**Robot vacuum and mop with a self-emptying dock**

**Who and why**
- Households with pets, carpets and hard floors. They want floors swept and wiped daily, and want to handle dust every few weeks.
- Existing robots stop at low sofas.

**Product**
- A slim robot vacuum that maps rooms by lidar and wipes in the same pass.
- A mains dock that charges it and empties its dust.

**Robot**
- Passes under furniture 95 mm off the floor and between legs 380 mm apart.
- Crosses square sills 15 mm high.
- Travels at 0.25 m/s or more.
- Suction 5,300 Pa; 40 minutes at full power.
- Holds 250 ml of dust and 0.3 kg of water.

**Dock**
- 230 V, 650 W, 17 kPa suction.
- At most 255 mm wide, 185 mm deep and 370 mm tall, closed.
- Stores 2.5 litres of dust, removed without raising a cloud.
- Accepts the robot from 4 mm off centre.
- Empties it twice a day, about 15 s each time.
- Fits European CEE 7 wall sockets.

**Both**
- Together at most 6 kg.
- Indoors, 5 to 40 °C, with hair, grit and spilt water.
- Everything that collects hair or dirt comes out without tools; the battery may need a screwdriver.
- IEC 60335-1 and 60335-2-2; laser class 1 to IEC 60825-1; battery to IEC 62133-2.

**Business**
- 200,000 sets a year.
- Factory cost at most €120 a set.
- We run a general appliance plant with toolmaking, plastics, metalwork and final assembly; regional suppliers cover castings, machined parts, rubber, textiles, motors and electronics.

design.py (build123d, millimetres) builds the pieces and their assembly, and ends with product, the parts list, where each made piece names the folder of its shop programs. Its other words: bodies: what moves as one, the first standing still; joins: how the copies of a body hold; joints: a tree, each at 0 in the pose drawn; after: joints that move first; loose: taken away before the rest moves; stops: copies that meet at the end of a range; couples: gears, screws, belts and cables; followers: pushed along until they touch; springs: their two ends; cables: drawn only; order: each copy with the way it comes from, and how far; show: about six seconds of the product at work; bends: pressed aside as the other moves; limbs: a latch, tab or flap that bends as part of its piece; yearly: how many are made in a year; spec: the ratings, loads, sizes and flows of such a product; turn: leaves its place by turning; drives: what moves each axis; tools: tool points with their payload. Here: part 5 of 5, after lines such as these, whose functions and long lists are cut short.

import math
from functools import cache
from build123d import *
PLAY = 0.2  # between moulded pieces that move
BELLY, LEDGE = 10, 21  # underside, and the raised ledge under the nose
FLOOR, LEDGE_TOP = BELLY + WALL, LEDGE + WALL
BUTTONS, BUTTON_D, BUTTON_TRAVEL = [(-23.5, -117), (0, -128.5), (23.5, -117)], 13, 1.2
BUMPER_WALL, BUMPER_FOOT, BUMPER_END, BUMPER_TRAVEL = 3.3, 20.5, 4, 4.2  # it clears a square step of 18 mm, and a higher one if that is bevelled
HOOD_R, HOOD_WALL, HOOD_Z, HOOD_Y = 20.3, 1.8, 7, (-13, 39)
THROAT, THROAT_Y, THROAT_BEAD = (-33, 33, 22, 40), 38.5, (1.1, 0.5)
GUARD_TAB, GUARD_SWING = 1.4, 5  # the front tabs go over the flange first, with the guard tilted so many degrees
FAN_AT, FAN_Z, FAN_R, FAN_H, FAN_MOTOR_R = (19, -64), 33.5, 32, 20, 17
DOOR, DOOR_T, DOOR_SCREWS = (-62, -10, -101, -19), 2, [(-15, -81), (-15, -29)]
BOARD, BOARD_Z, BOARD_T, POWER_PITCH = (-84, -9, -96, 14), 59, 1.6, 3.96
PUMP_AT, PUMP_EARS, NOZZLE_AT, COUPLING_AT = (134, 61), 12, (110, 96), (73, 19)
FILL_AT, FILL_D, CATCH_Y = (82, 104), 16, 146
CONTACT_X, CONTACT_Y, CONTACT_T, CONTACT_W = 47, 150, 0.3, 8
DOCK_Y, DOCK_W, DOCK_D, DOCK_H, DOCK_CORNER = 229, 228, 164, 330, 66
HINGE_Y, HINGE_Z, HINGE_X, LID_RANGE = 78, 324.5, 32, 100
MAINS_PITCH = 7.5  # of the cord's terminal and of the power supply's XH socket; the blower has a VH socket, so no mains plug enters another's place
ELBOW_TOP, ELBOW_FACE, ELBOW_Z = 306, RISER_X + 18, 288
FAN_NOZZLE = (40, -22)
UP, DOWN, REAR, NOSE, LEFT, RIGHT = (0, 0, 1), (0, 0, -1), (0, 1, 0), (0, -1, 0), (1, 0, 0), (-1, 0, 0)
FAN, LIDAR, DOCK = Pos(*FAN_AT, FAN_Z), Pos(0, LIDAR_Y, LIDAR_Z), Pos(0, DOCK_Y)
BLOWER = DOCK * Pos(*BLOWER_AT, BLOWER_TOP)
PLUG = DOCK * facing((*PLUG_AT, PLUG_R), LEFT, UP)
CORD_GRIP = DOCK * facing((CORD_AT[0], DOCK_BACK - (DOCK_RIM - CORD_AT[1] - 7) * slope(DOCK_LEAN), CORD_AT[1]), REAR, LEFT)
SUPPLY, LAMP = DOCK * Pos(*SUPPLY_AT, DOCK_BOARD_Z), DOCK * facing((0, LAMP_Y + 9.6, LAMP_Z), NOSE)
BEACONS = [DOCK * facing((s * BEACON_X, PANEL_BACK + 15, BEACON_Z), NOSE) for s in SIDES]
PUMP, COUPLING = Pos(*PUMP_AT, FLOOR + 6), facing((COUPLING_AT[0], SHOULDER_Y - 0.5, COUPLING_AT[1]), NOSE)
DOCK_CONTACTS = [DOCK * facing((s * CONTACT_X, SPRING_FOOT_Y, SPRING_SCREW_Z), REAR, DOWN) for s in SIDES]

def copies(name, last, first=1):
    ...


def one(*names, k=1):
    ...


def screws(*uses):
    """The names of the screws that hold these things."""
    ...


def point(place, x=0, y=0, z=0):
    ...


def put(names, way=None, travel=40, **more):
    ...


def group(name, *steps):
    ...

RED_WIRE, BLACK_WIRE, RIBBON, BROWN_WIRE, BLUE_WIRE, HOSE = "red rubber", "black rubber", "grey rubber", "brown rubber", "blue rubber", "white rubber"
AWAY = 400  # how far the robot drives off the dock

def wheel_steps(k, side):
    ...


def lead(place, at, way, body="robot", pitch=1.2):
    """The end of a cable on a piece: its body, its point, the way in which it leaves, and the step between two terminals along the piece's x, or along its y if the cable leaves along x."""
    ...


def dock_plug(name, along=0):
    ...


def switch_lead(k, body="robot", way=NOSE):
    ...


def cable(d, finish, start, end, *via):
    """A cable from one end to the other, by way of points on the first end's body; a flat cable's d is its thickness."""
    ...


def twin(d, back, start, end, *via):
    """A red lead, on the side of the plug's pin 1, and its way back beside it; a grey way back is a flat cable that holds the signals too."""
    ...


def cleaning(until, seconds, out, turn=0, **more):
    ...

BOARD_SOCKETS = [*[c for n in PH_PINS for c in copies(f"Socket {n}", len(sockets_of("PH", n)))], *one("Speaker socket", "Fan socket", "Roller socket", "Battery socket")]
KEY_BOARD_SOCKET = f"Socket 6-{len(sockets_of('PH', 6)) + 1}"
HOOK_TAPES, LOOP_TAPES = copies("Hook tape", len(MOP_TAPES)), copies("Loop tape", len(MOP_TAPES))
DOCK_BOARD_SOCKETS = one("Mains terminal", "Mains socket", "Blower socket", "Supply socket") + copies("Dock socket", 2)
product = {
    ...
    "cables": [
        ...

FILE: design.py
        cable(3.5, HOSE, lead(PUMP, (-13, 0, 12), RIGHT), lead(Pos(*NOZZLE_AT), (0, 0, FLOOR + 8), UP), (111, 65, 32), (105.5, 79, 35.5), (108.5, 92, 30.5)),  # water to the mop
        cable(2.2, BROWN_WIRE, dock_plug("mains", -MAINS_PITCH / 2), lead(CORD_GRIP, (-1.3, 0, -8), DOWN, "dock"), (-19, 286, 93)),  # mains cord, live
        cable(2.2, BLUE_WIRE, dock_plug("mains", MAINS_PITCH / 2), lead(CORD_GRIP, (1.3, 0, -8), DOWN, "dock"), (53, 272, 50), (38, 272, 59)),  # mains cord, neutral
        cable(1.8, BROWN_WIRE, dock_plug("supply in", -MAINS_PITCH / 2), lead(SUPPLY, (29, -POWER_PITCH, 10), UP, "dock"), (52, 250, 40), (72, 242, 36)),  # power supply, live
        cable(1.8, BLUE_WIRE, dock_plug("supply in", MAINS_PITCH / 2), lead(SUPPLY, (29, POWER_PITCH, 10), UP, "dock"), (80, 243, 35)),  # power supply, neutral
        cable(2.2, BROWN_WIRE, dock_plug("blower", -POWER_PITCH), lead(BLOWER, (-8, 25, -92), DOWN, "dock"), (2, 274, 52)),  # blower, live
        cable(2.2, BLUE_WIRE, dock_plug("blower", POWER_PITCH), lead(BLOWER, (0, 27, -92), DOWN, "dock"), (10, 275, 52)),  # blower, neutral
        cable(1.3, RED_WIRE, dock_plug("supply out and contacts", -4), lead(SUPPLY, (-29, -2, 10), UP, "dock"), (5.5, 248, 35.5)),  # 20 V
        cable(1.3, BLACK_WIRE, dock_plug("supply out and contacts", -2), lead(SUPPLY, (-29, 2, 10), UP, "dock"), (-3, 253, 24)),  # 20 V
        cable(1.3, RED_WIRE, dock_plug("supply out and contacts", 0), lead(DOCK_CONTACTS[0], (3.5, 0, CONTACT_T), UP, "dock"), (-4, 248, 60), (44, 181, 61)),  # charging contact
        cable(1.3, BLACK_WIRE, dock_plug("supply out and contacts", 2), lead(DOCK_CONTACTS[1], (3.5, 0, CONTACT_T), UP, "dock"), (-36, 246, 62)),  # charging contact
        *twin(1.1, BLACK_WIRE, dock_plug("beacons", 2), lead(BEACONS[0], (0, 0, -4), DOWN, "dock", 2.5), (18, 241, 45)),  # left beacon
        *twin(1.1, BLACK_WIRE, dock_plug("beacons", -2), lead(BEACONS[1], (0, 0, -4), DOWN, "dock", 2.5), (-29, 247, 63)),  # right beacon
        *twin(1.1, BLACK_WIRE, dock_plug("lamp and bag switch", -2), lead(LAMP, (0, 0, -4), DOWN, "dock", 2.5), (-32, 237, 79), (-9, 182, 139), (-2, 169, 159)),  # lamp
        *twin(1.1, BLACK_WIRE, dock_plug("lamp and bag switch", 2), switch_lead(4, "dock"), (-39, 288, 70), (-50, 245, 115), (-72, 207, 146), (-75, 205, 160), (-75, 205, 168), (-75, 205, 180), (-77, 205, 290), (-88.5, 214, 309)),  # bag switch
        cable(6, BLACK_WIRE, lead(CORD_GRIP, (0, 0, -8), UP, "dock"), lead(PLUG, (0, 0, 56), UP, "dock"), (30, 308, 45), (22, 330, 33)),
    ],
    "order": [
        put("Dock body-1"), put(copies("Foot", 4), DOWN, 10), put("Channel cover-1", DOWN, 15),
        group("panel", put("Port panel-1"), put(copies("Dock contact", 2) + copies("Beacon", 2), REAR), put(screws("dock contacts"), REAR), put("Port seal-1", NOSE, 10)),
        put("@panel", NOSE, 70), put(screws("panel"), NOSE),
        group("dock board", put("Dock board-1"), put(DOCK_BOARD_SOCKETS, UP, 15)),
        put(["@dock board", "Power supply-1"], UP, 170), put(screws("dock boards"), UP, 170), put("Cord grip-1", REAR, 20), put("Mains plug-1", REAR, 20), put("Dock trim-1", UP),
        group("elbow", put("Bag elbow-1"), put("Pipe seal-2", LEFT, 15), put(one("Microswitch", "Switch lever", k=5), UP, 15)),
        group("compartment", put("Bag compartment-1"), put("Light guide-1", path=[[0, 5, 0], [0, 5, -30]]), put("Lamp-1", path=[[0, 8, 0], [0, 8, -30]]), put(["Blower ring-1", "Pipe seal-1"], DOWN), put("Wire seal-1", UP, 170), put(one("Blower", "Blower rotor"), DOWN),
              put("Blower ring-2", DOWN, 80), put("Blower shroud-1", DOWN, 110), put(screws("shroud"), DOWN), put("@elbow", UP, 80)),
        put("@compartment", UP, 120), put(screws("compartment"), UP, 170), put("Motor filter-1", UP, 170), put(one("Dust bag", "Bag collar"), UP, 160),
        group("lid", put("Dock lid-1"), put("Lid gasket-1", DOWN, 10)), put("@lid", UP, 20), put("Hinge pin-1", LEFT, 30), put("Hinge pin-2", RIGHT, 30),
        *wheel_steps(1, "left"), *wheel_steps(2, "right"),
        group("caster", put("Caster fork-1"), put("Caster roller-1", DOWN, 20), put("Caster pin-1", LEFT, 45), put("Caster stem-1", UP, 20), put("Stem ring-1", UP, 10)),
        group("gearbox", put("Roller gearcase-1"), put(one("Bearing outer ring", "Bearing inner ring"), LEFT, 20), put(one("Roller motor", "Roller motor rotor"), RIGHT, 20), put([*one("Idler pin", "Roller drive gear", "Roller pinion"), *screws("roller motor")], LEFT, 20),
              put("Roller idler gear-1", LEFT, 20), put("Roller gear cover-1", LEFT, 10), put(screws("gear cover"), LEFT, 20)),
        group("roller module", put("Roller housing-1"), put("@gearbox", LEFT, 70), put(screws("gearbox")[0], path=[[-10, 0, 0], [-10, 0, -30]]), put(screws("gearbox")[1], RIGHT, 190), put("Bellows-1", REAR, 20)),

        group("fan", put(one("Fan housing", "Fan impeller")), put("Fan mount-1", DOWN, 25), put("Exhaust foam-1", LEFT, 15), put("Fan seal-1", UP, 10)),
        group("duct", put("Fan duct-1"), put("Fan duct lid-1", UP, 10), put("Duct gasket-1", REAR, 10)),
        group("main board", put("Main board-1"), put(BOARD_SOCKETS, UP, 15)),
        group("button board", put("Button board-1"), *[put(one("Key switch", "Key plunger", k=k), UP, 10) for k in (1, 2, 3)], put(KEY_BOARD_SOCKET, DOWN, 10)),
        group("top", put("Upper shell-1"), put("@button board", DOWN, 70), put(screws("button board"), DOWN, 20), put(copies("Dock receiver", 2), NOSE, 20), put([*copies("Contact spring", 2), "Hall switch-1"], UP, 15), put(screws("deck contacts"), UP, 15),
              put(["Trim ring-1", *copies("Button", 3)], UP, 15), put("Top cover-1", UP, 15), put(screws("cover"), DOWN, 20)),
        group("bumper", put("Bumper-1"), put("Bumper band-1", NOSE, 170)),
        group("cap", put("Roller cap-1"), put("Cap bush-1", LEFT, 10)),
        group("roller", put("Roller core-1"), put("Roller vanes-1", in_place="poured"), put("Roller drive end-1", LEFT, 15), put("Roller idle end-1", RIGHT, 15), put("Roller pin-1", RIGHT, 15), put("@cap", RIGHT, 15)),  # the vanes are moulded over the core
        group("guard", put("Roller guard-1"), put("Scraper-1", DOWN, 10)),
        group("brush", put(copies("Bristle tuft", 3)), put("Side brush-1", in_place="poured")),  # moulded over its tufts
        group("bin", put("Bin-1"), put("Flap seat-1", REAR, 10), put("Emptying flap-1", REAR, 10), put(one("Filter", "Filter rim"), UP, 25), put("Bin lid-1", UP, 20)),
        group("tank", put("Tank-1"), put("Tank base-1", DOWN, 10), put(["Fill plug-1", "Breather-1", "Magnet-1", *copies("Tank contact", 2)], UP), put("Tank valve-1", NOSE, 15), put("@bin", UP, 70)),
        group("cloth", put("Mop cloth-1"), put("Cloth binding-1", DOWN, 10), put(LOOP_TAPES, UP, 10)),
        group("mop", put("Mop plate-1"), put("Magnet-2", UP, 10), put(HOOK_TAPES, DOWN, 10), put("@cloth", DOWN, 10)),
        group("robot",
              put("Chassis-1"), put("@caster", DOWN), put("Battery connector-1", DOWN, 60), put([*copies("Drop sensor", 3), "Hall switch-2"], UP, 70), *[put(one("Microswitch", "Switch lever", k=k), UP, 60) for k in (3, 4)],
              put(["@left drive", "@right drive"], UP, 90), put(copies("Wheel spring", 2), UP, 20), put("@roller module", UP, 90), put(["@left housing", "@right housing"], UP, 60), put(screws("wheel housings"), UP),
              put(one("Brush gearmotor", "Brush shaft"), UP, 70), put("Water coupling-1", path=[[0, -12, 0], [0, -12, 70]]), put(["Pump-1", "Speaker-1", *copies("Bumper spring", 2), *copies("Infrared sensor", 4)], UP, 70),
              put(screws("brush motor", "pump", "bumper springs"), UP, 70), put("@fan", UP, 70), put("@duct", UP), put(one("Lidar base", "Lidar head"), UP, 50), put("Lidar hood-1", UP, 50), put(screws("lidar"), UP, 60),
              put("@main board", UP, 30), put(screws("main board"), UP, 30), put("@top", UP, 80), put(screws("shell"), DOWN, 70),
              put("@bumper", NOSE, 180), put("Bumper retainer-1", DOWN, 30), put(screws("retainer"), DOWN, 30),
              put("Battery pad-1", DOWN, 60), put("Battery-1", DOWN, 60),
              put("Battery door-1", turn={"at": [DOOR[0] - PLAY, 0, BELLY + 0.5], "axis": list(REAR), "angle": 20}, path=[[4.2, 0, -1.6], [4.2, 0, -20]]), put(screws("door"), DOWN, 20),
              put("@roller", path=[[-4.2, 0, 0], [-4.2, 0, -50]]), put("@guard", turn={"at": [0, HOOD_Y[0], HOOD_Z + HOOD_WALL / 2], "axis": list(RIGHT), "angle": GUARD_SWING}, path=[[0, -2, 0.2], [0, -2, -25]]),
              put("@brush", DOWN, 25), put("@tank", REAR, 120), put("@mop", DOWN, 20)),
        put("@robot", NOSE, 60)],
    "show": [
        {"move": {"button 2": BUTTON_TRAVEL}, "seconds": 0.2},
        cleaning(2, 1.4, AWAY, **{"button 2": 0}),
        cleaning(2.25, 0.2, AWAY, **{"bumper.slide": BUMPER_TRAVEL}),
        cleaning(3.5, 0.8, AWAY, 90, caster=90, **{"bumper.slide": 0}),
        cleaning(5, 0.8, AWAY, 0, caster=270),
        cleaning(7, 1.4, 0, caster=180),
        {"move": {"blower": 1440, "flap": 45}, "seconds": 0.6},
        {"move": {"flap": 0, "lid": LID_RANGE}, "seconds": 0.7},
        {"move": {"bag": 100}, "seconds": 0.7}],
    "spec": {"size": [None, None, DOCK_H], "grams": 5000, "volts": 230, "watts": 650, "flows": [
        {"of": "air", "in": [0, THROAT_Y - 2.5, 31], "out": point(FAN, FAN_NOZZLE[0] - 4, FAN_NOZZLE[1], FAN_H / 2)},
        {"of": "air", "in": [0, 100, 30], "out": point(DOCK, ELBOW_FACE + 20, 0, ELBOW_Z), "open": {"flap": 60}},
        {"of": "water", "in": [*FILL_AT, 40], "out": point(COUPLING, z=12)}]},
}
